**Hand-over after the visit to the limb-fitting workshop**

The workshop fits adults who have lost a hand below the elbow. It wants a myoelectric prosthetic hand: the bare powered mechanism, with a thumb that meets two fingers, to wear under a cosmetic glove. It would take about 600 a year. This is a mid-priced product: cost matters, but a hand that drops things is worthless to them.

**What it must do**
- Pinch with 95 N at the fingertips when nearly shut, and hold a 2 kg object.
- Open at least 85 mm at the tips, and close from there within 1 s.
- Keep its grip with the current off or the battery flat.
- Let the wearer free the grip with the other hand, through the glove, without power or tools, by a press of 40 N at most.
- Survive 222 N pushing the thumb open, and 222 N backwards or sideways on one finger, 127 mm above the wrist face, in any position.
- Last half a million full-force grips.

**Size and mass, without glove**
- At most 175 mm from wrist face to fingertips in any position, 75 mm across the palm and 58 mm round the wrist.
- At most 450 g.

**What it meets**
- The forearm's end plate holds the hand by four M4 screws on a 36 mm pitch circle. Plugs come up through its middle.
- The forearm supplies 7.2 V, 3 A at most, from two lithium cells. Two skin electrodes need 5 V from the hand.
- The glove keeps water out. No edge may cut it.
- Use is from -5 to 60 °C.

Processes and suppliers are open.

**Design reasoning**

Stations along the motor's axis are called y; x runs from fingers to thumb and z up from the wrist face.

## What the grip asks of the drive

**1. Both sides move.** With fixed fingers, a thumb whose pad turns 60 mm from its pivot would have to swing 90° to open 85 mm (2 × asin(42.5/60)), and would end up pointing sideways and down. I let the fingers move too. The thumb turns 34° and the fingers 49°, and the tips part by about 100 mm.

**2. Thumb torque.** At touch the pad has a lever of 59 mm and the fingertips 61 mm. The fingers turn 1.03 times as fast as the thumb, so the tips close at 59 + 1.03 × 61 ≈ 122 mm per radian. A pinch of 95 N takes 11.6 N m on the thumb before pivot friction. I aim at 13.

**3. Motor and ratio.** A 20 × 24 mm coreless motor gives 17.5 mN m at the battery's 3 A. The holding device drags 1.1. With a ratio of 1138 and an efficiency of 0.69, the thumb gets 16.4 mN m × 1138 × 0.69 = 12.9 N m. At 10,500 rpm it turns at 10,500 × 6 / 1138 = 55°/s, so it closes in 34.2/55 = 0.62 s. The motor is rated for only 5.5 mN m, so the controller cuts the current once the grip has stalled.

## Fitting the drive into a palm

**4. The motor lies across the palm.** Motor, gears and bearings make a stack of about 54 mm. Upright on the wrist at z = 26, it would push the finger pivot to about z = 86. With 88 mm of finger that makes 174 mm, before any bevel gears. Lying across, the whole hand is 65 mm wide, and the open fingertips reach 158 mm.

**5. Four reductions.** Two planetary stages of 5.4 sit in line with the motor. A spur pair of 10 and 59 teeth steps sideways, and a 13-tooth pinion drives an 86-tooth sector on the thumb. The sector only needs teeth for the thumb's travel. Its teeth see 12.9 N m / 25.8 mm = 500 N. Planets are phosphor bronze; the sector, its pinion and the spur pair are case-hardened 16MnCr5.

**6. A crossed link drives the fingers.** It runs from a 20 mm crank on the sector to a 14.5 mm crank on the finger pair, so the digits turn in opposite senses. A second gear train would do the same with more parts. The finger pair shares one spindle and one cross pin.

## Holding without current, letting go without power

**7. A spring lock between the planetary stages.** Holding by motor current drains the battery, and the grip opens when it is flat. A self-locking worm wastes over half the power, and would roughly halve the pinch. Instead a coil spring presses outward in a hardened 17 mm bore. The motor winds it smaller and turns it; a load from the digits opens it against the bore. Placed after the first stage, it sees little torque. Its nearly seven turns should hold 150 N mm, to be tested.

**8. One pawl for release and overload.** The second stage's ring can turn in its seat, and a sprung pawl holds it by one of eight notches. A clutch on the thumb would have to carry 22 N m; here the same limit is 0.45 N m (0.45 × 5.4/4.4 × 5.9 × 6.6 = 22 N m). At that load the lock sees 0.45/4.4 = 0.10 N m, less than the 0.15 it should hold. The slip torque depends on friction in the notch, so each hand is measured. The pawl's tail lies on the back of the hand, where the other hand can press it through the glove.

## Digits that take a knock

**9. Finger cores of 7075-T6, 4.76 mm thick.** With the hand as drawn, the sideways 222 N acts 52 mm from the cross pin's hole. The section there has about 34 mm³, so it sees 222 × 52 / 34 = 340 MPa. That is below the 500 of 7075-T6, but above the 275 of 6061-T6. Nearly shut, the push lands at the fingertip, about 69 mm from the hole, and 222 × 69 / 34 = 450 MPa leaves only a tenth.

**10. Stops at both ends.** Pad and tips meet half a degree before the cross pin lands on a rib of the pivot plate, so they squeeze about 1 mm. At the open end a switch stops the motor. If an open finger is forced back, the pawl slips and the link's waist lands on the finger barrel. I estimate 970 MPa in the waist. The link is 42CrMo4, which in its usual temper yields at about 900 MPa and would bend. So it is hardened and then tempered to yield at 1100 or more, which costs some toughness.

**11. Soft skins.** TPU is moulded over the cores. The thumb leans 13° to the middle of the finger pair, and its flat pad meets both tips.

## Structure, wires and bought parts

**12. Two aluminium walls.** The frame, 9.5 mm thick, stands on the wrist plate. The pivot plate behind it carries both digit pivots and most of the gear seats. A cast body would need tooling that 600 hands a year hardly repay.

**13. Bearings follow speed.** Small ball bearings carry the lock and the output shaft; plain bushes carry the slow pivots. The pinion shaft's near bush sees about 330 N on 4 × 5 mm of journal, or 17 MPa.

**14. No lead crosses a joint.** Motor and switch leads run down through grommets to a round board in the wrist cup. The board limits the current and feeds the electrodes.

Bought: motor, switch, bearings, bushes, dowels, screws, nuts, washers, shims, grommets, sockets and plugs.

## Making
- Wrist cup, wrist plate, motor cap: turned, then drilled or milled; 6061-T6.
- Frame, pivot plate, gear cover: milled from 6061-T6, with related seats in one set-up. The pivot plate is tumbled for the glove's sake.
- Gears and their shafts: turned, then hobbed, broached or both. The sector starts as a laser-cut blank.
- Link, striker and digit cores: laser-cut, with holes finished afterwards. The link is hardened and tempered between the two.
- Pins and spindle: turned, hardened, journals ground.
- Sleeves: injection-moulded over finished cores.

## Assembly and service
1. Build the lock and first planetary stage in their housing, and the second stage behind it.
2. Press bushes, dowels and bearing into the pivot plate; fit switch, drive, pawl and shafts.
3. Add the sector with its link, then close the frame on the plate.
4. Fit wheel, gear cover, guard, thumb and fingers.
5. Slide in the motor, tighten its set screw and fit the cap.
6. Add wrist plate, board and cup.

For service the motor draws out through the frame once its cap, leads and set screw are off.

## Check against the brief
- **Pinch 95 N:** to be tested. 12.9 / 0.122 = 106 N before pivot friction; I expect 95, with nothing to spare. If the glove takes more, the ratio must rise. The pinch falls to about 68 N at 76 mm open, and by a sixth on a block taken aslant. That is the price of one fixed ratio.
- **2 kg:** to be tested. At 57 N it needs a friction coefficient of 19.6 / (2 × 57) = 0.17.
- **Opening 85 mm:** met, about 100; about 95 where the switch trips.
- **Close in 1 s:** met unloaded, 0.62 s at 7.2 V and about 0.75 s at 6 V; with the glove on and cold grease, to be tested.
- **Grip held without current:** not shown yet. At full pinch the lock sees 0.34/4.4 = 0.08 N m, about half of what it should hold; holding torque to be tested.
- **Release at 40 N:** to be tested. The spring alone needs 20 N at the tail; with notch friction I expect 30.
- **222 N proof loads:** to be tested. The hardest cases are the open finger, which relies on the link's waist, and the sideways push nearly shut; whichever piece bends must be thickened.
- **Half a million grips:** to be tested. The last pinion's flanks see an estimated 1880 MPa at peak. That gives a finite life of about a million grips, with only 6% of stress in hand; if they pit sooner, sector and pinion must be wider. Fatigue of the lock spring, link and digit cores is still to be worked out.
- **Size:** met: 158 mm high (limit 175), 65 across (75), 52 round the wrist over its screw heads (58).
- **Mass 450 g:** estimated 360 g, to be weighed.
- **Forearm plate:** met for the screws, four M4 on 36 mm. The cup's floor has a 29 mm hole for the plugs, but the board's sockets for battery and electrodes must still be added to the model.
- **7.2 V, 3 A, 5 V for the electrodes:** a regulator gives the 5 V. The bridge limits the motor alone to 3 A, and the regulator's 0.03 A on top could take the battery past that. So the controller also holds the bridge's own draw, the motor's current times the share of time that the bridge is on, to 2.9 A. That makes 2.9 + 0.03 = 2.93 A in all, to be tested. The pinch should not suffer: the stalled motor, of 1.7 ohm, needs only 5.1 V, for which the bridge takes about 3 × 5.1 / 7.2 = 2.1 A from the battery.
- **Glove edges, -5 to 60 °C:** to be tested. The gears have no seals and rely on the glove. The gear cover, guard, pawl, motor cap's flange and digit cores, among others, are drawn with sharp edges, which must be rounded first.
- **Cost:** not costed; quotes for 600 a year are needed before release.

design.py (build123d, millimetres) builds the pieces and their assembly, and ends with product, the parts list, where each made piece names the folder of its shop programs. Its other words: bodies: what moves as one, the first standing still; joins: how the copies of a body hold; joints: a tree, each at 0 in the pose drawn; flexible: thin and springy; stops: copies that meet at the end of a range; loops: pins that close a linkage; couples: gears, screws, belts and cables; followers: pushed along until they touch; springs: their two ends; cables: drawn only; order: each copy with the way it comes from, and how far; show: about six seconds of the product at work; stands: false if it is held, hung or bolted down; mounted: what a wall, door or bench holds; planet: wheels on a carrier; part_of: the larger machine; yearly: how many are made in a year; spec: the ratings, loads, sizes and flows of such a product; drives: what moves each axis; tools: tool points with their payload. Part 1 of 2:

FILE: design.py
"""Myoelectric prosthetic hand without its glove: one motor closes a thumb against two joined fingers.

Drive: motor, planetary stage, spring lock, planetary stage, spur pair, pinion and sector on the thumb, link to the fingers.
A sprung pawl holds the second stage's ring: it slips under overload, and a press on its tail frees the digits without power.
Points in pairs are (x, z); sizes that end in _Y are stations along the motor's axis, from the middle of the wrist.
"""

import functools
import math

from build123d import *


def polar(radius, angle, centre=(0, 0)):
    return centre[0] + radius * math.cos(math.radians(angle)), centre[1] + radius * math.sin(math.radians(angle))


def heading(a, b):
    return math.degrees(math.atan2(b[1] - a[1], b[0] - a[0]))


# Standard sizes
PITCH = {2: 0.4, 3: 0.5, 4: 0.7}  # ISO metric coarse
CLEAR = {2: 2.2, 3: 3.4, 4: 4.5}  # ISO 273 clearance holes
WASHERS = {3: (3.2, 7, 0.5), 4: (4.3, 9, 0.8)}  # ISO 7089: bore, outside, thickness
SUNK_D = 4.6  # countersink for an ISO 10642 M2 head
LEAD = 0.3  # lead-in chamfers
RUN = 0.04  # running clearance, off the shaft
GRIP = 0.03  # interference between made pieces
PIN_GRIP = 0.02  # interference of pressed pins, and the play of their free ends
SEAT = 0.005  # interference of a ball bearing in its seat
BOND = 0.02  # gap for retaining compound on its journal, so that nothing is pressed through the balls
SLIP = 0.06  # squares and hexagons are this much under their holes
END = 0.2  # end play beside gears

# Gears: (module, teeth, profile shift); all run in grease
PRESSURE_ANGLE, BACKLASH = 25, 0.04
SUN, PLANET, RING = (0.4, 10, 0.15), (0.4, 17, -0.15), (0.4, 44, -0.15)
OUTPUT_PINION, WHEEL = (0.5, 10, 0.15), (0.5, 59, -0.15)
PINION, SECTOR = (0.6, 13, 0.25), (0.6, 86, -0.25)  # 1880 MPa on the flanks at the motor's peak, where case-hardened steel bears 2000 for a million grips


def centres(a, b):
    return a[0] * (a[1] + b[1]) / 2


def tip_d(gear):
    return gear[0] * (gear[1] + 2 + 2 * gear[2])


STAGE_RATIO, SPUR_RATIO, SECTOR_RATIO = 1 + RING[1] / SUN[1], WHEEL[1] / OUTPUT_PINION[1], SECTOR[1] / PINION[1]
RATIO = STAGE_RATIO**2 * SPUR_RATIO * SECTOR_RATIO  # 1138 to 1

# Axes
PINION_AT = (10, 48.5)
MOTOR_AT = polar(centres(OUTPUT_PINION, WHEEL), 180, PINION_AT)
THUMB_AT = polar(centres(PINION, SECTOR), 41.5, PINION_AT)
FINGER_AT = (-10.5, 70)
THUMB_CRANK, FINGER_CRANK = polar(20, -103), polar(14.5, 58)
LINK_PIN_AT = (THUMB_AT[0] + THUMB_CRANK[0], THUMB_AT[1] + THUMB_CRANK[1])
CROSS_PIN_AT = (FINGER_AT[0] + FINGER_CRANK[0], FINGER_AT[1] + FINGER_CRANK[1])
# Thumb angles. Pad and fingertips meet at TOUCH, and have 1.2 of squeeze before the cross pin lands on its stop at SHUT.
# They are 100 apart at OPEN; the limit switch is set to trip 1.5 degrees early, for the motor to stop.
SHUT, TOUCH, OPEN = -9.7, -9.2, 25

# Wrist
WRIST_TOP = 26
CUP_D, CUP_H, CUP_EDGE = 47, 25.8, 1.2
CUP_SEAT_D, CUP_BORE_D, CUP_FLOOR, CUP_HOLE_D = 44.5, 43.7, 4, 29
FOREARM_PCD = 36  # four M4 holes for the forearm's end plate
FOREARM_HOLES = [polar(FOREARM_PCD / 2, a) for a in range(45, 360, 90)]
WRIST_SCREW_Z, WRIST_SCREW_ANGLES = 19, (0, 90, 180, 270)
WRIST_PLATE_D, WRIST_PLATE_FOOT, WRIST_POCKET_D, WRIST_POCKET_TOP = CUP_SEAT_D - 0.08, 15, 33, 22  # underside
FOOT_SCREWS, FOOT_DOWEL, FOOT_TAP = [(-12.5, 0), (12.5, 0)], (6, 0), 7.2  # (x, y)
WIRES_ASIDE = 0.8  # the motor's leads go down beside its axis, where their grommet clears the foot screw's head
WIRE_HOLE_D, MOTOR_WIRES, SWITCH_WIRES = 3, (MOTOR_AT[0] + WIRES_ASIDE, -2.3), (10, 9)  # (x, y)
SPARE_R, SPARE_Z, MOTOR_SPARE, SWITCH_SPARE = 3.7, 16.8, (-10.8, 2), (10.2, 4)  # loops in the leads
GROMMET_BORE, GROMMET_D, GROMMET_SHANK, GROMMET_FLANGE, GROMMET_FLANGE_T = 2.6, 4, 4.4, 5.5, 0.8
BOARD_D, BOARD_T, BOARD_TAP = 43, 1.6, 5.2
BOARD_SCREWS = [polar(18.7, a) for a in (45, 165, 285)]
MOTOR_SOCKET, SWITCH_SOCKET = (7, -8), (-3.5, 12)  # (x, y) of the middle of their pins
XH, PH = (7.4, 6.1, -2.3, 9.2, 2.5), (5.9, 4.8, -1.35, 6.25, 2)  # JST side-entry sockets: width, height, back and mouth from the pins, pitch
PLUG_OUT, PLUG_IN, SOCKET_WALL = 2, 5, 0.7

# Frame
FRAME_Y, FRAME_BACK_Y, FRAME_EDGE, FRAME_LEFT_X = -5, 4.5, 1, -21
FRAME_CORNERS = [(-16.7, WRIST_TOP, 0), (22.8, WRIST_TOP, 0), (22.8, 28, 3), (16, 43.3, 4), (16.9, 54.2, 6.5), (7.2, 55.3, 4), (6.5, 65, 4),
                 (-18.3, 65, 1.5), (FRAME_LEFT_X, 59, 4), (FRAME_LEFT_X, 36, 4), (-16.7, 31.5, 3.5)]
CAP_SEAT_D, CAP_SEAT_Y = 24, -0.7  # with the cap off and the flange's set screw out, the motor draws out through here
FRONT_SCREW_AT, FRONT_SCREW_Y, SPOT_D = (0, 30.5), 0.5, 6
BACK_SCREWS, BACK_SCREW_Y = [(MOTOR_AT[0] + x, 61.7) for x in (-5.5, 5.5)], 18.8
DOWEL_AT, DOWEL_D, DOWEL_L = (8, 35), 3, 8
FRAME_TAP, PLATE_TAP, DOWEL_HOLE = 6.5, 6.9, 4.6  # depths of the M3 threads and of the dowels' holes
WIRE_HOLE_DEEP = MOTOR_AT[1] - CAP_SEAT_D / 2 - WRIST_TOP + 0.5  # into the cap's seat
NEAR_BUSH = (4, 7, 8)  # bore, outside, length
FAR_BUSH, THUMB_BUSH = (5, 7, 5), (8, 10, 6)

# Motor cap
CAP_D, CAP_END_Y, CAP_EDGE = 25.4, -27.5, 1
CAP_FLANGE, CAP_FLANGE_T, CAP_FLANGE_R = (26.4, 25.4), 2, 2
CAP_SCREWS, CAP_TAP = [(x, z) for x in (-11, 11) for z in (-10.2, 10.2)], 4.8
CAP_SCREWS_AT = [(MOTOR_AT[0] + x, MOTOR_AT[1] + z) for x, z in CAP_SCREWS]
CAP_BELLY_R, CAP_BELLY_DROP, CAP_BELLY_Y, CAP_NECK_Y = 9.5, 4.6, -16, -12
CAP_NOTCH_W, CAP_NOTCH_R, CAP_NOTCH_ANGLE, CAP_NOTCH_DEEP = 2.4, 11.6, -65, 2
CAP_BORE_D, CAP_END_T, CAP_SPIGOT_R, CAP_SPIGOT_L = 22.4, 1.3, (CAP_SEAT_D - 0.1) / 2, 1.5
LEAD_GAP_W, LEAD_FUNNEL_D, LEAD_FUNNEL_AT = 7, 4.6, (0, -9.8)  # the spigot is cut away for the motor's leads, and the bore's edge countersunk

# Motor, planetary stages and lock, from the motor's front face at y = 0
MOTOR_D, MOTOR_L, MOTOR_BOSS_D, MOTOR_SHAFT_D = 20, 24, 6, 2
MOTOR_SCREWS, MOTOR_TAP, MOTOR_FLANGE_T = [(-6.5, 0), (6.5, 0)], 3.6, 2
MOTOR_TAB_X, MOTOR_TAB_L = 4.5, 1.5
FLANGE_FLAT, FLANGE_SCREW_Y, FLANGE_SLOT_W = 9.6, 0.9, 2.4  # the flange slides into the housing; a set screw reaches its flat through a slot
FLANGE_SLOT_DEEP = FLANGE_SCREW_Y + FLANGE_SLOT_W / 2
HOUSING_D, DRIVE_SEAT_Y, RING_D, RING_W = 22, 19, 20, 3.2
LOCK_D, LOCK_END_Y, LOCK_WEB_Y = 17, 10.6, 13.6
KEY_Y, KEY_HOLE_D, KEY_DEEP = 11, 3.1, 1.2
PLANET_W, PLANET_PIN_D, PLANET_ANGLES = 2.8, 2.5, (60, 180, 300)
PLANET_BORE = PLANET_PIN_D + 0.03  # runs on a stock dowel pin
PLANET_PINS = [polar(centres(SUN, PLANET), a) for a in PLANET_ANGLES]
CARRIER_D, CARRIER_T = 15, 2
DRIVER_Y, CARRIER_Y = MOTOR_FLANGE_T + RING_W, LOCK_WEB_Y + RING_W
DRIVER_L, DRIVER_BORE_D = LOCK_END_Y - END - DRIVER_Y, 6.6  # driver and cam are equally long
CAM_REACH, CAM_FILLET = 7.2, 1.25
WIRE_D, COIL_PITCH, COIL_TURNS, TANG_ANGLE, TANG_BEND_R, TANG_L = 0.6, 0.63, 7, 40, 0.9, 2.6
COIL_R, COIL_WIND_UP = (LOCK_D - WIRE_D) / 2, 80  # wound up by so many degrees to enter the bore: it drags 5 N mm, and holds 150, where the pawl slips at 100
CAM_PLAY, DRIVER_PLAY = 0.3, 0.4  # on either side of a tang
SMALL_BEARING, LARGE_BEARING, COVER_BEARING = (3, 6, 2.5, 7.2), (4, 8, 3, 9.2), (3, 8, 3, 9.2)  # bore, outside, width, flange; the last two take like seats
BEARING_FLANGE_T, SMALL_SEAT_D, LARGE_SEAT_D = 0.6, SMALL_BEARING[1] - SEAT, LARGE_BEARING[1] - SEAT
SMALL_RECESS_D, LARGE_RECESS_D = SMALL_BEARING[3] + 0.4, LARGE_BEARING[3] + 0.4
SUN_SQUARE, CARRIER_SQUARE, WHEEL_SQUARE, SQUARE_R = 2.3, 3, 3.8, 0.3

# Release and overload clutch, on the back of the hand
# The pawl presses 22 N into a notch. The motor puts 0.34 N m on the ring; it slips at 0.45, which is 22 N m at the thumb. 30 N on the tail lifts the pawl out.
DETENT_Y, DETENT_W = LOCK_WEB_Y + 0.1, DRIVE_SEAT_Y - LOCK_WEB_Y - END
NOTCHES, NOTCH_FLANK, NOTCH_APEX_R, NOTCH_ROOT_R, NOSE_R = 8, 40, 9.65, 0.85, 1
PAWL_REACH, PAWL_ARM = 10.7, 8.5  # the pawl's pin lies on the tangent to the notch's flanks, so it slips alike both ways
PAWL_AT = (MOTOR_AT[0] - PAWL_REACH, MOTOR_AT[1] - PAWL_ARM)
PAWL_Y, PAWL_T, PAWL_FLOOR_Y, PAWL_PIN_L, PAWL_LIFT = 15, 6.8, 14.8, 14, 7.7
NOSE, TAIL_X, TAIL_Z, TAIL_STOP_X = (PAWL_REACH - NOTCH_APEX_R, PAWL_ARM), (-5.9, -2.6), -11, -1.2  # about the pawl's pin, as are the next
PAWL_CORNERS = [(TAIL_X[0], TAIL_Z, 1.5), (TAIL_X[1], TAIL_Z, 0.8), (TAIL_X[1], -3.9, 1.7), (2.3, -1.2, 2), (2, 1.3, 2), (*polar(3.8, 180 + NOTCH_FLANK, NOSE), 1.7),
                (*NOSE, NOSE_R), (*polar(3, 180 - NOTCH_FLANK, NOSE), 0.8), (-4, 10.4, 1.2), (-4, -1, 3), (TAIL_X[0], -4.5, 1.5)]
PAWL_POCKET = [(-8, -15, 2.5), (TAIL_STOP_X, -15, 2.5), (TAIL_STOP_X, -4.4), (2.8, -2.2, 2.5), (2.8, 11.6, 2.5), (-8, 11.6, 2.5)]
SPRING_WIRE, SPRING_D, SPRING_COILS, SPRING_FREE, SPRING_L = 0.7, 4.5, 9, 15.5, 10.5  # 25 N as fitted
SPRING_HOLE_D, SPRING_Z, SPRING_SEAT_DEEP = 4.8, -7.5, 0.7
SPRING_HOLE_DEEP = SPRING_L - SPRING_SEAT_DEEP - (TAIL_STOP_X - TAIL_X[1]) - 0.1  # the spring's ends bear on the drill's cones

# Pivot plate
PLATE_Y, PLATE_BACK_Y, BARREL_Y, THUMB_BOSS_Y = 14.4, 22, 8.7, 9.7
BARREL, THUMB_BOSS = (*FINGER_AT, 5.5), (*THUMB_AT, 6.6)
PLATE_LEFT = [(-17.25, 55, 5), (-17.25, 42, 5), (-17.25, 31, 3), (*FRONT_SCREW_AT, 3.3)]
POSTS = [(*at, 3.1) for at in BACK_SCREWS]
PLATE_CIRCLES = [*PLATE_LEFT, (13.5, 49, 20), (40.6, 61.2, -4), THUMB_BOSS, (21.6, 76.2, -6.5), (3, 78, -6.8), BARREL]
PEDESTAL_RIGHT = [*PLATE_LEFT, (*DOWEL_AT, 3), (*PINION_AT, -5.1), (*MOTOR_AT, 12.1), POSTS[1]]
PEDESTAL_CIRCLES = [*PEDESTAL_RIGHT, POSTS[0]]
NECK_CIRCLES = [*PEDESTAL_RIGHT, (-2.6, 67.5, -2.6), BARREL]
PLATE_LEFT_X = PLATE_LEFT[0][0] - PLATE_LEFT[0][2]
KEY_PLACE = Location(Plane((PLATE_LEFT_X, KEY_Y, MOTOR_AT[1]), z_dir=(-1, 0, 0)))  # the set screw that keys the lock housing
BACK_TAP = 4.2  # M2 threads in the plate's back
STOP_Y, STOP_SEAT_R, STOP_SEAT_SPAN = (12.3, 16), 4.5, 16  # a rib behind the link, on which the cross pin lands as the hand shuts
STOP_FOOT, STOP_FILLET = [(1, 70.2, 1), (7.2, 69.6, 1)], 2.5

# Spur pair and its cover
WHEEL_Y, WHEEL_W, WHEEL_HUB_D, WHEEL_HUB_H = 22.5, 2.8, 9, 0.35
WHEEL_HOLE_D, WHEEL_HOLES = 5.5, [polar(8.6, a) for a in range(0, 360, 60)]
COVER_ROOM_Y, COVER_BACK_Y, COVER_BOSS_D, COVER_BOSS_Y = 25.8, 26.9, 12, 28.9
COVER_SCREWS, COVER_DOWELS, COVER_DOWEL_D, COVER_DOWEL_L = [(27.8, 53), (-18.3, 56.5), (-5, 34)], [(24.5, 59.7), PAWL_AT], 2.5, 6  # the pawl's pin is the second dowel
COVER_EAR, COVER_R, COVER_ROOM_R = 2.6, 16.7, 15.5
COVER_CIRCLES = [(*PINION_AT, COVER_R), (*COVER_SCREWS[0], COVER_EAR), (*COVER_DOWELS[0], COVER_EAR), (*PINION_AT, COVER_R),
                 (*COVER_SCREWS[1], COVER_EAR), (*COVER_DOWELS[1], COVER_EAR), (*COVER_SCREWS[2], COVER_EAR)]
COVER_PINION_ROOM_R = 5.2

# Sector, link and striker, about the thumb's pivot
SECTOR_Y, SECTOR_T, SECTOR_HUB_R, SECTOR_FROM, SECTOR_TO = 4.8, 4.76, 6, -156, -91
LINK_Y, LINK_T, LINK_EYES, LINK_WAIST = 9.7, 2.28, (4, 5), 2.9
LINK_L = math.dist(LINK_PIN_AT, CROSS_PIN_AT)
LINK_PIN_D, LINK_EYE_D, LINK_PIN_HEAD_D, HEAD_T = 4, 4, 6, 0.6
STRIKER_Y, STRIKER_T, STRIKER_SCREW_AT, SPACER_D = 12.15, 1.9, (0.7, -9.2), 4.6
SETTING_HOLE_D = 3.2  # lets the striker swing on the link pin, 0.35 either way at the switch, before its screw clamps it
STRIKER_CIRCLES = [(*STRIKER_SCREW_AT, 2.3), (*THUMB_CRANK, 3.8), (*polar(24.6, -86.5), 1.5), (4.6, -20.5, -2.2)]
# The thumb's hexagon is 7 long: 230 MPa on its flats at the motor's peak, 390 as the pawl slips
THUMB_HEAD_D, SECTOR_HEX, SECTOR_HEX_D, SECTOR_HEX_R, THUMB_HEX, COLLAR_D = 10.2, 8.1, 9.1, 0.5, 7, 10.4

# Limit switch
SWITCH_AT, SWITCH_ANGLE, SWITCH_Y = (21.5, 38.5), -30, 16
SWITCH_L, SWITCH_H, SWITCH_T, SWITCH_FOOT, SWITCH_PITCH = 12.8, 6.5, 5.8, 1.5, 6.5
PLUNGER_X, PLUNGER_D, PLUNGER_TOP, PLUNGER_TRAVEL = -1.5, 1.6, 5.9, 0.7
TERMINALS_X, TERMINAL_L = (-5.08, 0, 5.08), 4.5
SWITCH_SCREWS = [polar(side * SWITCH_PITCH / 2, SWITCH_ANGLE, SWITCH_AT) for side in (-1, 1)]
SWITCH_POCKET = [(-7.4, 5.6, 1.7), (-7.4, -2.1, 1.7), (13, -2.1, 1.7), (13, 5.6, 1.7)]  # runs out at the plate's edge

# Fingers, about their pivot
FINGER_T, FINGER_INNER_Y = 4.76, (8.1, 21.6)
FINGER_MID_Y = (FINGER_INNER_Y[0] - FINGER_T / 2, FINGER_INNER_Y[1] + FINGER_T / 2)
FINGER_CIRCLES = [(0, 0, 4.5), (5.6, -1.2, 2), (13.6, 5.4, -4), (*FINGER_CRANK, 4.8), (15.3, 19, -4), (19.6, 38.6, -3), (36.4, 53.8, -3),
                  (50.4, 63.4, 1.2), (50.2, 65.4, 1.2), (35, 59.4, 2), (10.7, 41.8, 2), (4.4, 24, 3)]
# Sleeve sections: back point, palm point, half width at the back and at the palm, edge radius
FINGER_SLEEVE = [((-0.2, 24.4), (14.6, 24.2), 4.2, 4.2, 1.6), ((7.4, 43.7), (18.8, 38), 4.2, 4.5, 1.8), ((33, 62.6), (35.6, 54.8), 4.2, 5.4, 1.8),
                 ((47, 67), (49, 59.2), 4.2, 7, 1.2)]
FINGER_TIP = [((49.8, 68.2), (51.4, 60.4), 4.2, 7.1, 1.2), ((52, 69.2), (53.2, 61.9), 4.2, 7.2, 1.2), ((53.6, 69.7), (54.3, 63.6), 4.2, 7.1, 1.2),
              ((54.8, 69.8), (55.1, 65.4), 4, 6.8, 1.2)]
FINGER_NOSE_X, FINGER_NOSE_R = 53.8, 1  # the blunt end, which lands on the thumb's pad
SPINDLE_D, SPIGOT_D, SPIGOT_L, SPIGOT_PLAY, STUD_L = 5, 4, 4.2, 0.02, 5.8
CROSS_COLLAR_D, CROSS_JOURNAL_D, CROSS_PIN_D = 8.4, 7, 5
CROSS_JOURNAL_Y = (LINK_Y - 0.1, LINK_Y + LINK_T + 0.1)

# Thumb: its blade leans from the root behind the plate to the middle of the finger pair. Points are (along, across) on the blade.
THUMB_ROOT_Y, THUMB_ANGLE, THUMB_LEAN, THUMB_T, THUMB_SEAT_T, THUMB_SEAT_D = 28.7, 60, 13, 9.53, 7.4, 10.8
THUMB_CIRCLES = [(0, 0.7, 6.6), (19, -2.4, 5), (48.5, -6.4, 2), (66.5, 0.1, 0.9), (50.1, -0.4, -4), (40, 56.5, -60), (4.5, 1.5, 4.6)]
PAD_SLANT, PAD_ROOT = 16, (49.5, -3)  # the pad is flat, and spans both fingertips
# Sleeve sections: palm point, back point, half width at the palm and at the back, edge radius
THUMB_SLEEVE = [((9.5, 8.8), (-1, -7), 5.9, 5.9, 1.6), ((17, 5), (14, -8.6), 5.9, 5.9, 1.8), ((27, 1.2), (26, -9.6), 5.9, 5.9, 1.8),
                ((38, -1.6), (38, -10), 6, 5.9, 1.8), (PAD_ROOT, (49.5, -10), 6.4, 5.9, 1.6), (polar(12, PAD_SLANT, PAD_ROOT), (62.2, -3.9), 8.6, 5.7, 0.9)]
THUMB_TIP = [(polar(15.5, PAD_SLANT, PAD_ROOT), (65.6, -2.5), 8.6, 5.7, 0.9), (polar(18.5, PAD_SLANT, PAD_ROOT), (68.2, -1.4), 7.6, 5.6, 0.9),
             ((69.7, 2.5), (70.3, -0.2), 5.6, 4.4, 0.8), ((70.9, 2.1), (71.2, 0.9), 3, 2.4, 0.4)]
THUMB_NOTCH_AT, THUMB_NOTCH_R, DRAFT = (2.9, 1.2), 7.2, 3
BLADE = Plane(Plane.XZ.location * Rot(0, 0, PAD_SLANT) * Rot(0, -THUMB_LEAN, 0) * Rot(0, 0, -PAD_SLANT))  # the blade's middle plane; it leans in the plane of the pad

# Web guard
GUARD_Y, GUARD_T, GUARD_SCREWS = 21, 0.8, [(9, 67.6), (20.5, 66.3)]
GUARD_CORNERS = [(3.6, 65.4, 1), (14, 65.4, 3), (18, 63.8, 3), (24.6, 63.8, 1), (26, 79.4, 1), (15, 76.5, 40), (3.6, 75.3, 1)]
# The rebate takes the guard and the far finger's root
GUARD_REBATE = [(-23, 63.2, 2.5), (-1, 63.2, 3), (3, 64.8, 3), (13.8, 64.8, 3), (17.8, 63.2, 3), (25.4, 63.2, 2.5), (25.4, 80, 2.5), (-23, 80, 2.5)]


def across(y):
    """The plane at station y; a sketch on it has the hand's x and z, and its normal points to -y."""
    return Plane.XZ.offset(-y)


def along(at, y, angle=0, way=1):
    """A place on the axis through at, with the piece's z along y (way -1: against it) and its x at the angle."""
    x, z = polar(1, angle)
    return Location(Plane((at[0], y, at[1]), x_dir=(x, 0, z), z_dir=(0, way, 0)))


def swung(at, y=0, angle=0):
    """A place for a plate that is drawn about its pivot."""
    return Location((at[0], y, at[1]), (0, -angle, 0))


def closed(arcs):
    """A face bounded by arcs (start, middle, end), with straight lines between them."""
    edges = []
    for (start, middle, end), following in zip(arcs, arcs[1:] + arcs[:1]):
        if math.dist(start, end) > 1e-6:
            edges.append(Edge.make_three_point_arc(start, middle, end))
        if math.dist(end, following[0]) > 1e-6:
            edges.append(Edge.make_line(end, following[0]))
    return Face(Wire(edges))


def cornered(corners):
    """A polygon through (x, y) or (x, y, corner radius)."""
    arcs = []
    for before, (x, y, *radius), after in zip(corners[-1:] + corners, corners, corners[1:] + corners[:1]):
        radius, coming = sum(radius), heading(before, (x, y))
        turn = (heading((x, y), after) - coming + 180) % 360 - 180
        side = math.copysign(90, turn)
        centre = polar(radius, coming + side, polar(-radius * abs(math.tan(math.radians(turn / 2))), coming, (x, y)))
        arcs.append([polar(radius, coming - side + turn * part, centre) for part in (0, 0.5, 1)])
    return closed(arcs)


def belted(circles):
    """The outline that runs anticlockwise round circles (x, y, radius); a negative radius is a hollow."""
    normals = [heading(a, b) - math.degrees(math.acos((a[2] - b[2]) / math.dist(a[:2], b[:2]))) for a, b in zip(circles, circles[1:] + circles[:1])]
    arcs = []
    for (x, y, radius), coming, going in zip(circles, normals[-1:] + normals, normals):
        turn = (going - coming) % 360 if radius >= 0 else -((coming - going) % 360)
        arcs.append([polar(radius, coming + turn * part, (x, y)) for part in (0, 0.5, 1)])
    return closed(arcs)


def flank(gear, inner=False):
    """(radius, half the tooth's angle) from root to tip; inner: of the gap in a ring gear."""
    module, count, shift = gear
    pressure = math.radians(PRESSURE_ANGLE)
    pitch_r = module * count / 2
    base_r = pitch_r * math.cos(pressure)
    root_r, tip_r = pitch_r + module * (shift - (1 if inner else 1.25)), pitch_r + module * (shift + (1.25 if inner else 1))
    thickness = module * (math.pi / 2 + 2 * shift * math.tan(pressure)) + (BACKLASH if inner else -BACKLASH)
    involute = lambda angle: math.tan(angle) - angle
    radii = [root_r + (tip_r - root_r) * k / 5 for k in range(6)]
    return [(r, math.degrees(thickness / 2 / pitch_r + involute(pressure) - involute(math.acos(min(base_r / r, 1))))) for r in radii]


def teeth(gear, inner=False):
    """An involute gear's outline with a tooth on +x; inner: the hole of a ring gear, with a gap on +x."""
    points, step, edges = flank(gear, inner), 360 / gear[1], []
    (root_r, root_half), (tip_r, tip_half) = points[0], points[-1]
    for middle in (k * step for k in range(gear[1])):
        edges += [Edge.make_spline([Vector(polar(r, middle - half)) for r, half in points]),
                  Edge.make_three_point_arc(*[polar(tip_r, middle + side * tip_half) for side in (-1, 0, 1)]),
                  Edge.make_spline([Vector(polar(r, middle + half)) for r, half in points[::-1]]),
                  Edge.make_three_point_arc(*[polar(root_r, middle + a) for a in (root_half, step / 2, step - root_half)])]
    return Face(Wire(edges))


def meshed(gear, angle, direction, other):
    """The angle at which the other gear meshes, where it lies in that direction from the first."""
    return direction + 180 + (180 - (angle - direction) * gear[1]) / other[1]


def stepped(start, *steps, lead=LEAD):
    """The profile (radius, z) of a shaft from start, through steps (diameter, end), chamfered at both ends."""
    points = [(0, start)]
    for diameter, end in steps:
        points += [(diameter / 2, points[-1][1]), (diameter / 2, end)]
    (first, _), (last, end) = points[1], points[-1]
    return [points[0], (first - lead, start), (first, start + lead), *points[2:-1], (last, end - lead), (last - lead, end), (0, end)]


def tube(bore, outside, length, lead=LEAD):
    """The profile of a ring with four chamfered edges."""
    a, b = bore / 2, outside / 2
    return [(a + lead, 0), (b - lead, 0), (b, lead), (b, length - lead), (b - lead, length), (a + lead, length), (a, length - lead), (a, lead)]


def section(profile):
    """A turned piece's half section, to be revolved about z."""
    return Plane.XZ * cornered(profile)


def drilled(diameter, depth, lead=0):
    """What a drill removes from z = 0 down to the depth, with its point."""
    mouth = [(diameter / 2 + lead, 0), (diameter / 2, -lead)] if lead else [(diameter / 2, 0)]
    return Solid.revolve(section([(0, 0), *mouth, (diameter / 2, -depth), (0, -depth - 0.18 * diameter)]), 360, Axis.Z)


def tap_drill(size, depth):
    """Diameter and depth of the hole under a thread of that depth."""
    return size - PITCH[size], depth + 2 * PITCH[size]


def tapped(size, depth):
    """A blind thread from z = 0 down to the depth, and the drilled hole under it."""
    core, deep = tap_drill(size, depth)
    return Solid.revolve(section([(0, 0), (size / 2, 0), (size / 2, -depth), (core / 2, -depth), (core / 2, -deep), (0, -deep - 0.18 * core)]), 360, Axis.Z)


def cut(tool, *places):
    """Takes the tool out of the piece that is being built, at each place."""
    with Locations(*places):
        add(tool, mode=Mode.SUBTRACT)


def from_front(y, *points):
    return [along(at, y, way=-1) for at in points]


def from_back(y, *points):
    return [along(at, y) for at in points]


def from_below(z, *points):
    return [Location((*at, z), (180, 0, 0)) for at in points]


def radial(radius, z, angle):
    """A place on a wall about z, with the piece's z pointing outward."""
    return Location(Plane((*polar(radius, angle), z), x_dir=(0, 0, 1), z_dir=(*polar(1, angle), 0)))


def outside_of(outline, diameter):
    """What is cut from a shaft to leave flats or teeth."""
    return Face(Wire.make_circle(diameter)) - outline


def square(size):
    return Face.make_rect(size, size)


def hexagon(size, radius=0):
    return cornered([(*polar(size / math.sqrt(3), a), radius) for a in range(0, 360, 60)])


def sleeve_section(first, second, first_half, second_half, radius):
    """Half of a sleeve's section, on the +z side of its parting, with draft on the back and on the palm."""
    depth, slope = math.dist(first, second), math.tan(math.radians(DRAFT))
    plane = Plane((*first, 0), x_dir=(*polar(1, heading(first, second)), 0), z_dir=(*polar(1, heading(first, second) - 90), 0))
    return plane * cornered([(0, 0), (depth, 0), (depth - second_half * slope, second_half, radius), (first_half * slope, first_half, radius)])


# ---------------------------------------------------------------- wrist

CUP_OUTSIDE = [(CUP_HOLE_D / 2 + LEAD, 0), (CUP_D / 2, 0, CUP_EDGE), (CUP_D / 2, CUP_H - LEAD), (CUP_D / 2 - LEAD, CUP_H)]
CUP_INSIDE = [(CUP_SEAT_D / 2 + LEAD, CUP_H), (CUP_SEAT_D / 2, CUP_H - LEAD), (CUP_SEAT_D / 2, WRIST_PLATE_FOOT - END), (CUP_BORE_D / 2, WRIST_PLATE_FOOT - END),
              (CUP_BORE_D / 2, CUP_FLOOR, 0.8), (CUP_HOLE_D / 2 + LEAD, CUP_FLOOR), (CUP_HOLE_D / 2, CUP_FLOOR - LEAD), (CUP_HOLE_D / 2, LEAD)]


def make_wrist_cup():
    with BuildPart() as cup:
        revolve(section(CUP_OUTSIDE + CUP_INSIDE), Axis.Z)
        cut(drilled(CLEAR[4], 3), *[radial(CUP_D / 2, WRIST_SCREW_Z, a) for a in WRIST_SCREW_ANGLES])
        with BuildSketch():
            with Locations(*FOREARM_HOLES):
                Circle(4 / 2)
        extrude(amount=CUP_FLOOR, mode=Mode.SUBTRACT)
    return cup.part


WRIST_PLATE_OUTSIDE = [(WRIST_PLATE_D / 2 - LEAD, WRIST_PLATE_FOOT), (WRIST_PLATE_D / 2, WRIST_PLATE_FOOT + LEAD), (WRIST_PLATE_D / 2, WRIST_TOP - LEAD),
                       (WRIST_PLATE_D / 2 - LEAD, WRIST_TOP), (0, WRIST_TOP)]
WRIST_PLATE_INSIDE = [(0, WRIST_POCKET_TOP), (WRIST_POCKET_D / 2, WRIST_POCKET_TOP), (WRIST_POCKET_D / 2, WRIST_PLATE_FOOT + LEAD),
                      (WRIST_POCKET_D / 2 + LEAD, WRIST_PLATE_FOOT)]


def make_wrist_plate():
    with BuildPart() as plate:
        revolve(section(WRIST_PLATE_OUTSIDE + WRIST_PLATE_INSIDE), Axis.Z)
        cut(drilled(4, 7), *[radial(WRIST_PLATE_D / 2, WRIST_SCREW_Z, a) for a in WRIST_SCREW_ANGLES])
        cut(tapped(2, BOARD_TAP), *from_below(WRIST_PLATE_FOOT, *BOARD_SCREWS))
        for diameter, points in ((CLEAR[4], FOOT_SCREWS), (DOWEL_D + PIN_GRIP, [FOOT_DOWEL]), (GROMMET_D, [MOTOR_WIRES, SWITCH_WIRES])):
            cut(drilled(diameter, 5), *from_below(WRIST_POCKET_TOP, *points))
    return plate.part


def make_controller_board():
    """Its parts face the forearm, so its y runs against the hand's."""
    with BuildPart() as board:
        with BuildSketch():
            Circle(BOARD_D / 2)
            with Locations(*[(x, -y) for x, y in BOARD_SCREWS]):
                Circle(CLEAR[2] / 2, mode=Mode.SUBTRACT)
        extrude(amount=BOARD_T)
    return board.part


# ---------------------------------------------------------------- frame, plate and covers


FLANGE_SCREW_PLACE = Location(Plane((FRAME_LEFT_X, FLANGE_SCREW_Y, MOTOR_AT[1]), z_dir=(-1, 0, 0)))
SPRING_HOLE_PLACE = Location(Plane((PAWL_AT[0] + TAIL_STOP_X, PAWL_Y + PAWL_T / 2, PAWL_AT[1] + SPRING_Z), z_dir=(-1, 0, 0)))


def make_frame():
    with BuildPart() as frame:
        extrude(across(FRAME_Y) * cornered(FRAME_CORNERS), FRAME_BACK_Y - FRAME_Y, dir=(0, 1, 0))
        fillet(frame.faces().sort_by(Axis.Y)[0].edges().filter_by(lambda e: e.center().Z > WRIST_TOP + 0.1), FRAME_EDGE)
        for diameter, start, end in ((CAP_SEAT_D, FRAME_Y, CAP_SEAT_Y), (HOUSING_D, CAP_SEAT_Y, FRAME_BACK_Y)):
            with BuildSketch(across(end)):
                with Locations(MOTOR_AT):
                    Circle(diameter / 2)
            extrude(amount=end - start, mode=Mode.SUBTRACT)
        with BuildSketch(across(FRONT_SCREW_Y)):
            with Locations(FRONT_SCREW_AT):
                Circle(SPOT_D / 2)
        extrude(amount=FRONT_SCREW_Y - FRAME_Y, mode=Mode.SUBTRACT)
        cut(drilled(CLEAR[3], 10), *from_front(FRAME_Y, FRONT_SCREW_AT))
        cut(tapped(2, CAP_TAP), *from_front(FRAME_Y, *CAP_SCREWS_AT))
        cut(drilled(NEAR_BUSH[1], 10, LEAD), *from_back(FRAME_BACK_Y, PINION_AT))
        cut(tapped(3, FRAME_TAP), *from_back(FRAME_BACK_Y, *BACK_SCREWS))
        cut(drilled(DOWEL_D + PIN_GRIP, DOWEL_HOLE, LEAD), *from_back(FRAME_BACK_Y, DOWEL_AT))
        cut(drilled(DOWEL_D - PIN_GRIP, DOWEL_HOLE, LEAD), *from_below(WRIST_TOP, FOOT_DOWEL))
        cut(tapped(4, FOOT_TAP), *from_below(WRIST_TOP, *FOOT_SCREWS))
        cut(drilled(WIRE_HOLE_D, WIRE_HOLE_DEEP), *from_below(WRIST_TOP, MOTOR_WIRES))
        cut(drilled(2, 4), FLANGE_SCREW_PLACE)
        chamfer(frame.faces().sort_by(Axis.Y)[-1].edges().filter_by(GeomType.CIRCLE).filter_by(lambda e: abs(e.radius - HOUSING_D / 2) < 0.01), LEAD)
    return frame.part


def switch_pocket():
    return Location(SWITCH_AT, SWITCH_ANGLE) * cornered(SWITCH_POCKET)


def pawl_pocket():
    return Location(PAWL_AT) * cornered(PAWL_POCKET)


def cross_pin_angle(thumb):
    """Where the link holds the cross pin, about the fingers' pivot, with the thumb at that angle."""
    pin = polar(math.hypot(*THUMB_CRANK), heading((0, 0), THUMB_CRANK) - thumb, THUMB_AT)
    crank, span = math.hypot(*FINGER_CRANK), math.dist(FINGER_AT, pin)
    return heading(FINGER_AT, pin) + math.degrees(math.acos((crank**2 + span**2 - LINK_L**2) / (2 * crank * span)))


def stop_rib():
    """Its hollow face lies square to the cross pin's way."""
    angle = cross_pin_angle(SHUT)
    seat = polar(STOP_SEAT_R - CROSS_COLLAR_D / 2, angle + 90, polar(math.hypot(*FINGER_CRANK), angle, FINGER_AT))
    upper, lower = [(*polar(STOP_SEAT_R + 1.21, angle - 90 + side * STOP_SEAT_SPAN, seat), 1.2) for side in (1, -1)]
    return belted([*STOP_FOOT, upper, (*seat, -STOP_SEAT_R), lower])


def stop_outline():
    """The plate's outline with the rib blended into it."""
    with BuildSketch() as outline:
        add(belted(PLATE_CIRCLES))
        add(stop_rib())
        fillet([outline.vertices().sort_by_distance((x + side * r, 71))[0] for (x, _, r), side in zip(STOP_FOOT, (-1, 1))], STOP_FILLET)
    return outline.face()


def make_pivot_plate():
    with BuildPart() as plate:
        extrude(across(PLATE_BACK_Y) * belted(PLATE_CIRCLES), PLATE_BACK_Y - PLATE_Y, dir=(0, -1, 0))
        extrude(across(PLATE_Y) * belted(NECK_CIRCLES), PLATE_Y - BARREL_Y, dir=(0, -1, 0))
        extrude(across(BARREL_Y) * belted(PEDESTAL_CIRCLES), BARREL_Y - FRAME_BACK_Y, dir=(0, -1, 0))
        with BuildSketch(across(PLATE_Y)):
            with Locations(THUMB_AT):
                Circle(THUMB_BOSS[2])
        extrude(amount=PLATE_Y - THUMB_BOSS_Y)
        extrude(across(PLATE_Y) * stop_outline(), STOP_Y[1] - PLATE_Y, dir=(0, 1, 0))
        extrude(across(PLATE_Y) * stop_rib(), PLATE_Y - STOP_Y[0], dir=(0, -1, 0))
        extrude(across(PLATE_Y) * switch_pocket(), SWITCH_Y - PLATE_Y, dir=(0, 1, 0), mode=Mode.SUBTRACT)
        extrude(across(GUARD_Y) * cornered(GUARD_REBATE), PLATE_BACK_Y - GUARD_Y, dir=(0, 1, 0), mode=Mode.SUBTRACT)
        seat = [(0, FRAME_BACK_Y), (HOUSING_D / 2 + LEAD, FRAME_BACK_Y), (HOUSING_D / 2, FRAME_BACK_Y + LEAD), (HOUSING_D / 2, DRIVE_SEAT_Y), (LARGE_SEAT_D / 2, DRIVE_SEAT_Y),
                (LARGE_SEAT_D / 2, PLATE_BACK_Y - BEARING_FLANGE_T), (LARGE_RECESS_D / 2, PLATE_BACK_Y - BEARING_FLANGE_T), (LARGE_RECESS_D / 2, PLATE_BACK_Y), (0, PLATE_BACK_Y)]
        revolve(along(MOTOR_AT, 0) * section(seat), Axis((MOTOR_AT[0], 0, MOTOR_AT[1]), (0, 1, 0)), mode=Mode.SUBTRACT)
        for at, diameter, front, back in ((FINGER_AT, FAR_BUSH[1], BARREL_Y, GUARD_Y), (PINION_AT, FAR_BUSH[1], PLATE_Y, PLATE_BACK_Y),
                                          (THUMB_AT, THUMB_BUSH[1], THUMB_BOSS_Y, PLATE_BACK_Y)):
            cut(drilled(diameter, (back - front) / 2, LEAD), *from_front(front, at), *from_back(back, at))
        extrude(across(PAWL_FLOOR_Y) * pawl_pocket(), PLATE_BACK_Y - PAWL_FLOOR_Y, dir=(0, 1, 0), mode=Mode.SUBTRACT)
        cut(drilled(SPRING_HOLE_D, SPRING_HOLE_DEEP), SPRING_HOLE_PLACE)
        cut(drilled(CLEAR[3], PLATE_BACK_Y - FRAME_BACK_Y), *from_back(PLATE_BACK_Y, *BACK_SCREWS))
        with BuildSketch(across(PLATE_BACK_Y)):
            with Locations(*BACK_SCREWS):
                Circle(SPOT_D / 2)
        extrude(amount=PLATE_BACK_Y - BACK_SCREW_Y, mode=Mode.SUBTRACT)
        cut(tapped(3, PLATE_TAP), *from_front(FRAME_BACK_Y, FRONT_SCREW_AT))
        cut(drilled(DOWEL_D - PIN_GRIP, DOWEL_HOLE, LEAD), *from_front(FRAME_BACK_Y, DOWEL_AT))
        cut(drilled(2, PLATE_BACK_Y - SWITCH_Y), *from_front(SWITCH_Y, *SWITCH_SCREWS))
        cut(tapped(2, BACK_TAP), *from_back(PLATE_BACK_Y, *COVER_SCREWS), *from_back(GUARD_Y, *GUARD_SCREWS))
        cut(drilled(COVER_DOWEL_D - PIN_GRIP, DOWEL_HOLE), *from_back(PLATE_BACK_Y, COVER_DOWELS[0]), *from_back(PAWL_FLOOR_Y, PAWL_AT))
        cut(drilled(3, 5), KEY_PLACE)
    return plate.part


def cover_room():
    with BuildSketch() as room:
        with Locations(PINION_AT):
            Circle(COVER_ROOM_R)
        with Locations(MOTOR_AT):
            Circle(COVER_PINION_ROOM_R)
    return room.face()


def make_gear_cover():
    with BuildPart() as cover:
        extrude(across(PLATE_BACK_Y) * belted(COVER_CIRCLES), COVER_BACK_Y - PLATE_BACK_Y, dir=(0, 1, 0))
        with BuildSketch(across(COVER_BOSS_Y)):
            with Locations(MOTOR_AT):
                Circle(COVER_BOSS_D / 2)
        extrude(amount=COVER_BOSS_Y - COVER_BACK_Y)
        extrude(across(PLATE_BACK_Y) * cover_room(), COVER_ROOM_Y - PLATE_BACK_Y, dir=(0, 1, 0), mode=Mode.SUBTRACT)
        with BuildSketch(across(COVER_ROOM_Y + BEARING_FLANGE_T)):
            with Locations(MOTOR_AT):
                Circle(LARGE_RECESS_D / 2)
        extrude(amount=BEARING_FLANGE_T, mode=Mode.SUBTRACT)
        for diameter, points in ((LARGE_SEAT_D, [MOTOR_AT]), (CLEAR[2], COVER_SCREWS), (COVER_DOWEL_D + PIN_GRIP, COVER_DOWELS)):
            cut(drilled(diameter, COVER_BOSS_Y - PLATE_BACK_Y), *from_front(PLATE_BACK_Y, *points))
    return cover.part


CAP_FLANGE_Y = FRAME_Y - CAP_FLANGE_T
CAP_BELLY_D = 2 * (CAP_BELLY_R + CAP_BELLY_DROP) + 0.4  # turned size, before the belly's outline is milled
CAP_SPIGOT_END = FRAME_Y + CAP_SPIGOT_L
CAP_INSIDE = [(CAP_BORE_D / 2, CAP_SPIGOT_END), (CAP_BORE_D / 2, CAP_END_Y + CAP_END_T), (0, CAP_END_Y + CAP_END_T)]
CAP_SPIGOT = [(CAP_SPIGOT_R, FRAME_Y), (CAP_SPIGOT_R, CAP_SPIGOT_END - LEAD), (CAP_SPIGOT_R - LEAD, CAP_SPIGOT_END)]


def cap_outline():
    return belted([(0, 0, CAP_D / 2), (0, -CAP_BELLY_DROP, CAP_BELLY_R)])


def cap_flange():
    return cornered([(x * CAP_FLANGE[0] / 2, z * CAP_FLANGE[1] / 2, CAP_FLANGE_R) for x, z in ((-1, -1), (1, -1), (1, 1), (-1, 1))])


def make_motor_cap():
    axis = along((0, 0), 0)
    with BuildPart() as cap:
        extrude(across(CAP_END_Y) * cap_outline(), CAP_FLANGE_Y - CAP_END_Y, dir=(0, 1, 0))
        fillet(cap.faces().sort_by(Axis.Y)[0].edges(), CAP_EDGE)
        neck = [(CAP_BELLY_D / 2, CAP_BELLY_Y), (CAP_BELLY_D / 2, CAP_FLANGE_Y), (CAP_D / 2, CAP_FLANGE_Y), (CAP_D / 2, CAP_NECK_Y)]
        revolve(along((0, 0), 0, -10) * section(neck), Axis.Y, 160, mode=Mode.SUBTRACT)
        extrude(across(CAP_FLANGE_Y) * cap_flange(), CAP_FLANGE_T, dir=(0, 1, 0))
        revolve(axis * section([(0, FRAME_Y), *CAP_SPIGOT, (0, CAP_SPIGOT_END)]), Axis.Y)
        revolve(axis * section([(0, CAP_SPIGOT_END), *CAP_INSIDE]), Axis.Y, mode=Mode.SUBTRACT)
        cut(drilled(CLEAR[2], CAP_FLANGE_T), *from_front(CAP_FLANGE_Y, *CAP_SCREWS))
        with BuildSketch(across(CAP_END_Y + CAP_NOTCH_DEEP)):
            with Locations(polar(CAP_NOTCH_R + 2, CAP_NOTCH_ANGLE)):
                SlotCenterToCenter(4, CAP_NOTCH_W, rotation=CAP_NOTCH_ANGLE)
        extrude(amount=CAP_NOTCH_DEEP, mode=Mode.SUBTRACT)
        with BuildSketch(across(CAP_SPIGOT_END)):
            with Locations((0, -CAP_SPIGOT_R)):
                Rectangle(LEAD_GAP_W, LEAD_GAP_W)
        extrude(amount=CAP_SPIGOT_L, mode=Mode.SUBTRACT)
        with Locations(*from_back(FRAME_Y, LEAD_FUNNEL_AT)):
            Cone(0, LEAD_FUNNEL_D / 2, LEAD_FUNNEL_D / 2, align=(Align.CENTER, Align.CENTER, Align.MAX), mode=Mode.SUBTRACT)
    return cap.part


def make_web_guard():
    with BuildPart() as guard:
        extrude(across(GUARD_Y) * cornered(GUARD_CORNERS), GUARD_T, dir=(0, 1, 0))
        cut(drilled(CLEAR[2] + 0.2, GUARD_T), *from_front(GUARD_Y, *GUARD_SCREWS))
    return guard.part


# ---------------------------------------------------------------- drive

HOUSING_R = (HOUSING_D - RUN) / 2
HOUSING_OUTSIDE = [(HOUSING_R - LEAD, 0), (HOUSING_R, LEAD), (HOUSING_R, LOCK_WEB_Y - LEAD), (HOUSING_R - LEAD, LOCK_WEB_Y)]
HOUSING_BACK = [(SMALL_RECESS_D / 2, LOCK_WEB_Y), (SMALL_RECESS_D / 2, LOCK_WEB_Y - BEARING_FLANGE_T), (SMALL_SEAT_D / 2, LOCK_WEB_Y - BEARING_FLANGE_T)]
HOUSING_FRONT = [(SMALL_SEAT_D / 2, LOCK_END_Y), (LOCK_D / 2, LOCK_END_Y), (LOCK_D / 2, DRIVER_Y + LEAD), (LOCK_D / 2 + LEAD, DRIVER_Y), (RING_D / 2, DRIVER_Y),
                 (RING_D / 2, END), (RING_D / 2 + END, 0)]


def make_lock_housing():
    with BuildPart() as housing:
        revolve(section(HOUSING_OUTSIDE + HOUSING_BACK + HOUSING_FRONT), Axis.Z)
        cut(drilled(KEY_HOLE_D, KEY_DEEP), radial(HOUSING_R, KEY_Y, 180))
        with BuildSketch():
            with Locations((-HOUSING_R, 0)):
                Rectangle(2 * FLANGE_SLOT_W, FLANGE_SLOT_W)
        extrude(amount=FLANGE_SLOT_DEEP, mode=Mode.SUBTRACT)
    return housing.part


RING_BLANK = stepped(0, (RING_D + GRIP, RING_W), lead=END)


def make_ring_gear():
    with BuildPart() as ring:
        revolve(section(RING_BLANK), Axis.Z)
        extrude(teeth(RING, inner=True), RING_W, dir=(0, 0, 1), mode=Mode.SUBTRACT)
    return ring.part


DETENT_BLANK = stepped(0, (2 * HOUSING_R, DETENT_W), lead=END)


def notch(angle):
    apex = polar(NOTCH_APEX_R, angle)
    return cornered([(*apex, NOTCH_ROOT_R), polar(4, angle - NOTCH_FLANK, apex), polar(4, angle + NOTCH_FLANK, apex)])


def make_detent_ring_gear():
    """The second stage's ring. It can turn in the plate's bore; with the pawl out of its notches, the digits are free of the lock."""
    with BuildPart() as ring:
        revolve(section(DETENT_BLANK), Axis.Z)
        with BuildSketch():
            add(teeth(RING, inner=True))
            with PolarLocations(0, NOTCHES):
                add(notch(0))
        extrude(amount=DETENT_W, mode=Mode.SUBTRACT)
    return ring.part


PAWL_BORE = COVER_DOWEL_D + 0.03  # runs on a stock dowel pin
SPRING_SEAT_PLACE = Location(Plane((TAIL_X[1], PAWL_T / 2, SPRING_Z), z_dir=(1, 0, 0)))


def make_release_pawl():
    with BuildPart() as pawl:
        with BuildSketch(across(PAWL_T)):
            add(cornered(PAWL_CORNERS))
            Circle(PAWL_BORE / 2, mode=Mode.SUBTRACT)
        extrude(amount=PAWL_T)
        cut(drilled(SPRING_HOLE_D, SPRING_SEAT_DEEP), SPRING_SEAT_PLACE)
    return pawl.part


def make_release_spring():
    return make_washer(SPRING_D - 2 * SPRING_WIRE, SPRING_D, SPRING_L)


MOTOR_FLANGE = stepped(0, (RING_D - RUN, MOTOR_FLANGE_T), lead=LEAD)


def make_motor_flange():
    with BuildPart() as flange:
        revolve(section(MOTOR_FLANGE), Axis.Z)
        Hole(MOTOR_BOSS_D / 2)
        with Locations(*[(*at, MOTOR_FLANGE_T) for at in MOTOR_SCREWS]):
            CounterSinkHole(CLEAR[2] / 2, SUNK_D / 2, counter_sink_angle=90)
        split(bisect_by=Plane.YZ.offset(-FLANGE_FLAT))
    return flange.part


def make_motor_pinion():
    with BuildPart() as pinion:
        extrude(teeth(SUN), PLANET_W + END, dir=(0, 0, 1))
        Hole(MOTOR_SHAFT_D / 2)
    return pinion.part


def make_planet():
    with BuildPart() as planet:
        extrude(teeth(PLANET), PLANET_W, dir=(0, 0, 1))
        Hole(PLANET_BORE / 2)
    return planet.part


def wedge(offset, reach):
    """The sector about +x between the lock spring's two tangs, with each side set in by the offset."""
    apex = (offset / math.sin(math.radians(TANG_ANGLE)), 0)
    return cornered([apex, polar(reach, -TANG_ANGLE, apex), polar(reach, TANG_ANGLE, apex)])


DRIVER_BLANK = stepped(0, (CARRIER_D, DRIVER_L), lead=END)
DRIVER_WINDOW = TANG_BEND_R - WIRE_D / 2 - DRIVER_PLAY


def make_lock_driver():
    """The first stage's carrier. The sides of its window push the spring's tangs the way that winds it off the bore."""
    with BuildPart() as driver:
        revolve(section(DRIVER_BLANK), Axis.Z)
        with BuildSketch():
            Circle(DRIVER_BORE_D / 2)
            add(wedge(DRIVER_WINDOW, CARRIER_D))
        extrude(amount=DRIVER_L, mode=Mode.SUBTRACT)
        with Locations(*PLANET_PINS):
            Hole((PLANET_PIN_D - PIN_GRIP) / 2)
    return driver.part


def cam_outline():
    with BuildSketch() as outline:
        add(wedge(TANG_BEND_R + WIRE_D / 2 + CAM_PLAY, CARRIER_D))
        Circle(CAM_REACH, mode=Mode.INTERSECT)
        Circle((DRIVER_BORE_D - 2 * RUN) / 2)
        fillet(outline.vertices().filter_by(lambda v: 0 < v.X < DRIVER_BORE_D / 2 and abs(v.Y) > 0.1), CAM_FILLET)
    return outline.face()


def make_lock_cam():
    """A load from the digits presses its dog on a tang the way that opens the spring against the bore."""
    with BuildPart() as cam:
        extrude(cam_outline(), DRIVER_L, dir=(0, 0, 1))
        with BuildSketch():
            RectangleRounded(SUN_SQUARE, SUN_SQUARE, SQUARE_R)
        extrude(amount=DRIVER_L, mode=Mode.SUBTRACT)
    return cam.part


COIL_ANGLE = 360 * COIL_TURNS - 2 * TANG_ANGLE
COIL_H = COIL_PITCH * COIL_ANGLE / 360


def tang(side, z):
    """A tang's inner end, and the start, middle and end of its bend into the coil."""
    angle = side * TANG_ANGLE
    centre = polar(COIL_R - TANG_BEND_R, angle)
    bend = [polar(TANG_BEND_R, angle - side * a, centre) for a in (90, 45, 0)]
    return [Vector(*p, z) for p in (polar(-TANG_L, angle, bend[0]), *bend)]


def make_lock_spring():
    first, last, arcs = tang(1, 0), tang(-1, COIL_H), 4 * COIL_TURNS
    on_coil = lambda part: (*polar(COIL_R, TANG_ANGLE + COIL_ANGLE * part), COIL_H * part)
    with BuildPart() as spring:
        with BuildLine() as path:
            Line(first[:2])
            ThreePointArc(first[1:])
            for k in range(arcs):
                ThreePointArc([on_coil((k + part) / arcs) for part in (0, 0.5, 1)])
            ThreePointArc(last[:0:-1])
            Line(last[1], last[0])
        with BuildSketch(Plane(first[0], z_dir=first[1] - first[0])):
            Circle(WIRE_D / 2)
        sweep(path=path.wire())
    return spring.part


def pinion_shaft(profile, gear, start, end, size, square_from, square_to):
    """A turned shaft with teeth from start to end, and a square at one end."""
    with BuildPart() as shaft:
        revolve(section(profile), Axis.Z)
        extrude(Plane.XY.offset(start) * outside_of(teeth(gear), tip_d(gear)), end - start, dir=(0, 0, 1), mode=Mode.SUBTRACT)
        extrude(Plane.XY.offset(square_from) * outside_of(square(size - SLIP), 2 * size), square_to - square_from, dir=(0, 0, 1), mode=Mode.SUBTRACT)
    return shaft.part


SUN_TEETH, SUN_FLATS = (LOCK_WEB_Y, CARRIER_Y - END), (DRIVER_Y, DRIVER_Y + DRIVER_L + 0.05)  # the teeth run out through the bearing's shoulder
SUN_SHAFT = stepped(DRIVER_Y, (SMALL_BEARING[0] - BOND, LOCK_WEB_Y), (3.6, LOCK_WEB_Y + END), (tip_d(SUN), SUN_TEETH[1]), lead=0.1)
OUTPUT_TEETH, OUTPUT_FLATS = (PLATE_BACK_Y, WHEEL_Y + WHEEL_W + END), (CARRIER_Y, CARRIER_Y + CARRIER_T + 0.05)  # likewise

OUTPUT_SHAFT = stepped(CARRIER_Y, (LARGE_BEARING[0] - BOND, PLATE_BACK_Y), (4.8, WHEEL_Y - END), (tip_d(OUTPUT_PINION), OUTPUT_TEETH[1]), (3.6, COVER_ROOM_Y - 0.1),
                       (COVER_BEARING[0] - BOND, COVER_ROOM_Y + COVER_BEARING[2]))
PINION_TEETH, PINION_FLATS = (FRAME_BACK_Y + END, PLATE_Y - END), (WHEEL_Y - WHEEL_HUB_H - 0.1, WHEEL_Y + WHEEL_W + END)
PINION_SHAFT = stepped(FRAME_Y + 3, (NEAR_BUSH[0] - RUN, PINION_TEETH[0]), (tip_d(PINION), PINION_TEETH[1]), (FAR_BUSH[0] - RUN, PINION_FLATS[1]))


def make_sun_shaft():
    return pinion_shaft(SUN_SHAFT, SUN, *SUN_TEETH, SUN_SQUARE, *SUN_FLATS)


def make_output_shaft():
    return pinion_shaft(OUTPUT_SHAFT, OUTPUT_PINION, *OUTPUT_TEETH, CARRIER_SQUARE, *OUTPUT_FLATS)


def make_pinion_shaft():
    return pinion_shaft(PINION_SHAFT, PINION, *PINION_TEETH, WHEEL_SQUARE, *PINION_FLATS)


CARRIER_BLANK = stepped(0, (CARRIER_D, CARRIER_T), lead=END)


def make_output_carrier():
    with BuildPart() as carrier:
        revolve(section(CARRIER_BLANK), Axis.Z)
        with BuildSketch():
            RectangleRounded(CARRIER_SQUARE, CARRIER_SQUARE, SQUARE_R)
            with Locations(*PLANET_PINS):
                Circle((PLANET_PIN_D - PIN_GRIP) / 2)
        extrude(amount=CARRIER_T, mode=Mode.SUBTRACT)
    return carrier.part


WHEEL_HUB = stepped(-WHEEL_HUB_H, (WHEEL_HUB_D, WHEEL_W + WHEEL_HUB_H), lead=0.1)


def make_wheel():
    with BuildPart() as wheel:
        extrude(teeth(WHEEL), WHEEL_W, dir=(0, 0, 1))
        revolve(section(WHEEL_HUB), Axis.Z)
        with BuildSketch():
            RectangleRounded(WHEEL_SQUARE, WHEEL_SQUARE, SQUARE_R)
            with Locations(*WHEEL_HOLES):
                Circle(WHEEL_HOLE_D / 2)
        extrude(amount=2 * WHEEL_W, both=True, mode=Mode.SUBTRACT)
    return wheel.part


# ---------------------------------------------------------------- linkage


def sector_blank(rim):
    """Hub and straight sides, out to an arc of the radius rim."""
    sides = belted([(0, 0, SECTOR_HUB_R), (*polar(tip_d(SECTOR) / 2, SECTOR_FROM), 0), (*polar(40, (SECTOR_FROM + SECTOR_TO) / 2), 0),
                    (*polar(tip_d(SECTOR) / 2, SECTOR_TO), 0)])
    return sides & Face(Wire.make_circle(rim))


def make_sector():
    with BuildPart() as sector:
        with BuildSketch(across(SECTOR_T)):
            add(sector_blank(30))
            add(teeth(SECTOR), mode=Mode.INTERSECT)
            add(hexagon(SECTOR_HEX, SECTOR_HEX_R), mode=Mode.SUBTRACT)
        extrude(amount=SECTOR_T)
        cut(drilled(LINK_PIN_D, SECTOR_T, LEAD), *from_front(0, THUMB_CRANK))
        cut(drilled(SETTING_HOLE_D, SECTOR_T), *from_front(0, STRIKER_SCREW_AT))
    return sector.part


def link_outline():
    """From the sector's pin at the origin to the cross pin on +x; 1.5 degrees past the open hand, its waist stops on the finger barrel."""
    waist = LINK_L - 12
    return belted([(0, 0, LINK_EYES[0]), (waist, -LINK_WAIST - 20, -20), (LINK_L, 0, LINK_EYES[1]), (waist, LINK_WAIST + 20, -20)])


def make_link():
    with BuildPart() as link:
        with BuildSketch(across(LINK_T)):
            add(link_outline())
            Circle(LINK_EYE_D / 2, mode=Mode.SUBTRACT)
            with Locations((LINK_L, 0)):
                Circle(CROSS_JOURNAL_D / 2, mode=Mode.SUBTRACT)
        extrude(amount=LINK_T)
    return link.part


def make_striker():
    """Keeps the link on its pin; its toe wipes the limit switch in as the hand comes open."""
    with BuildPart() as striker:
        with BuildSketch(across(STRIKER_T)):
            add(belted(STRIKER_CIRCLES))
            with Locations(THUMB_CRANK):
                Circle(LINK_EYE_D / 2, mode=Mode.SUBTRACT)
            with Locations(STRIKER_SCREW_AT):
                Circle(2 / 2, mode=Mode.SUBTRACT)
        extrude(amount=STRIKER_T)
    return striker.part


def turned(profile):
    with BuildPart() as piece:
        revolve(section(profile), Axis.Z)
    return piece.part


STRIKER_SPACER = tube(CLEAR[2], SPACER_D, STRIKER_Y - SECTOR_Y - SECTOR_T, 0.1)
LINK_PIN = stepped(SECTOR_Y - HEAD_T, (LINK_PIN_HEAD_D, SECTOR_Y), (LINK_PIN_D + PIN_GRIP, SECTOR_Y + SECTOR_T), (LINK_EYE_D - RUN, STRIKER_Y + STRIKER_T), lead=END)
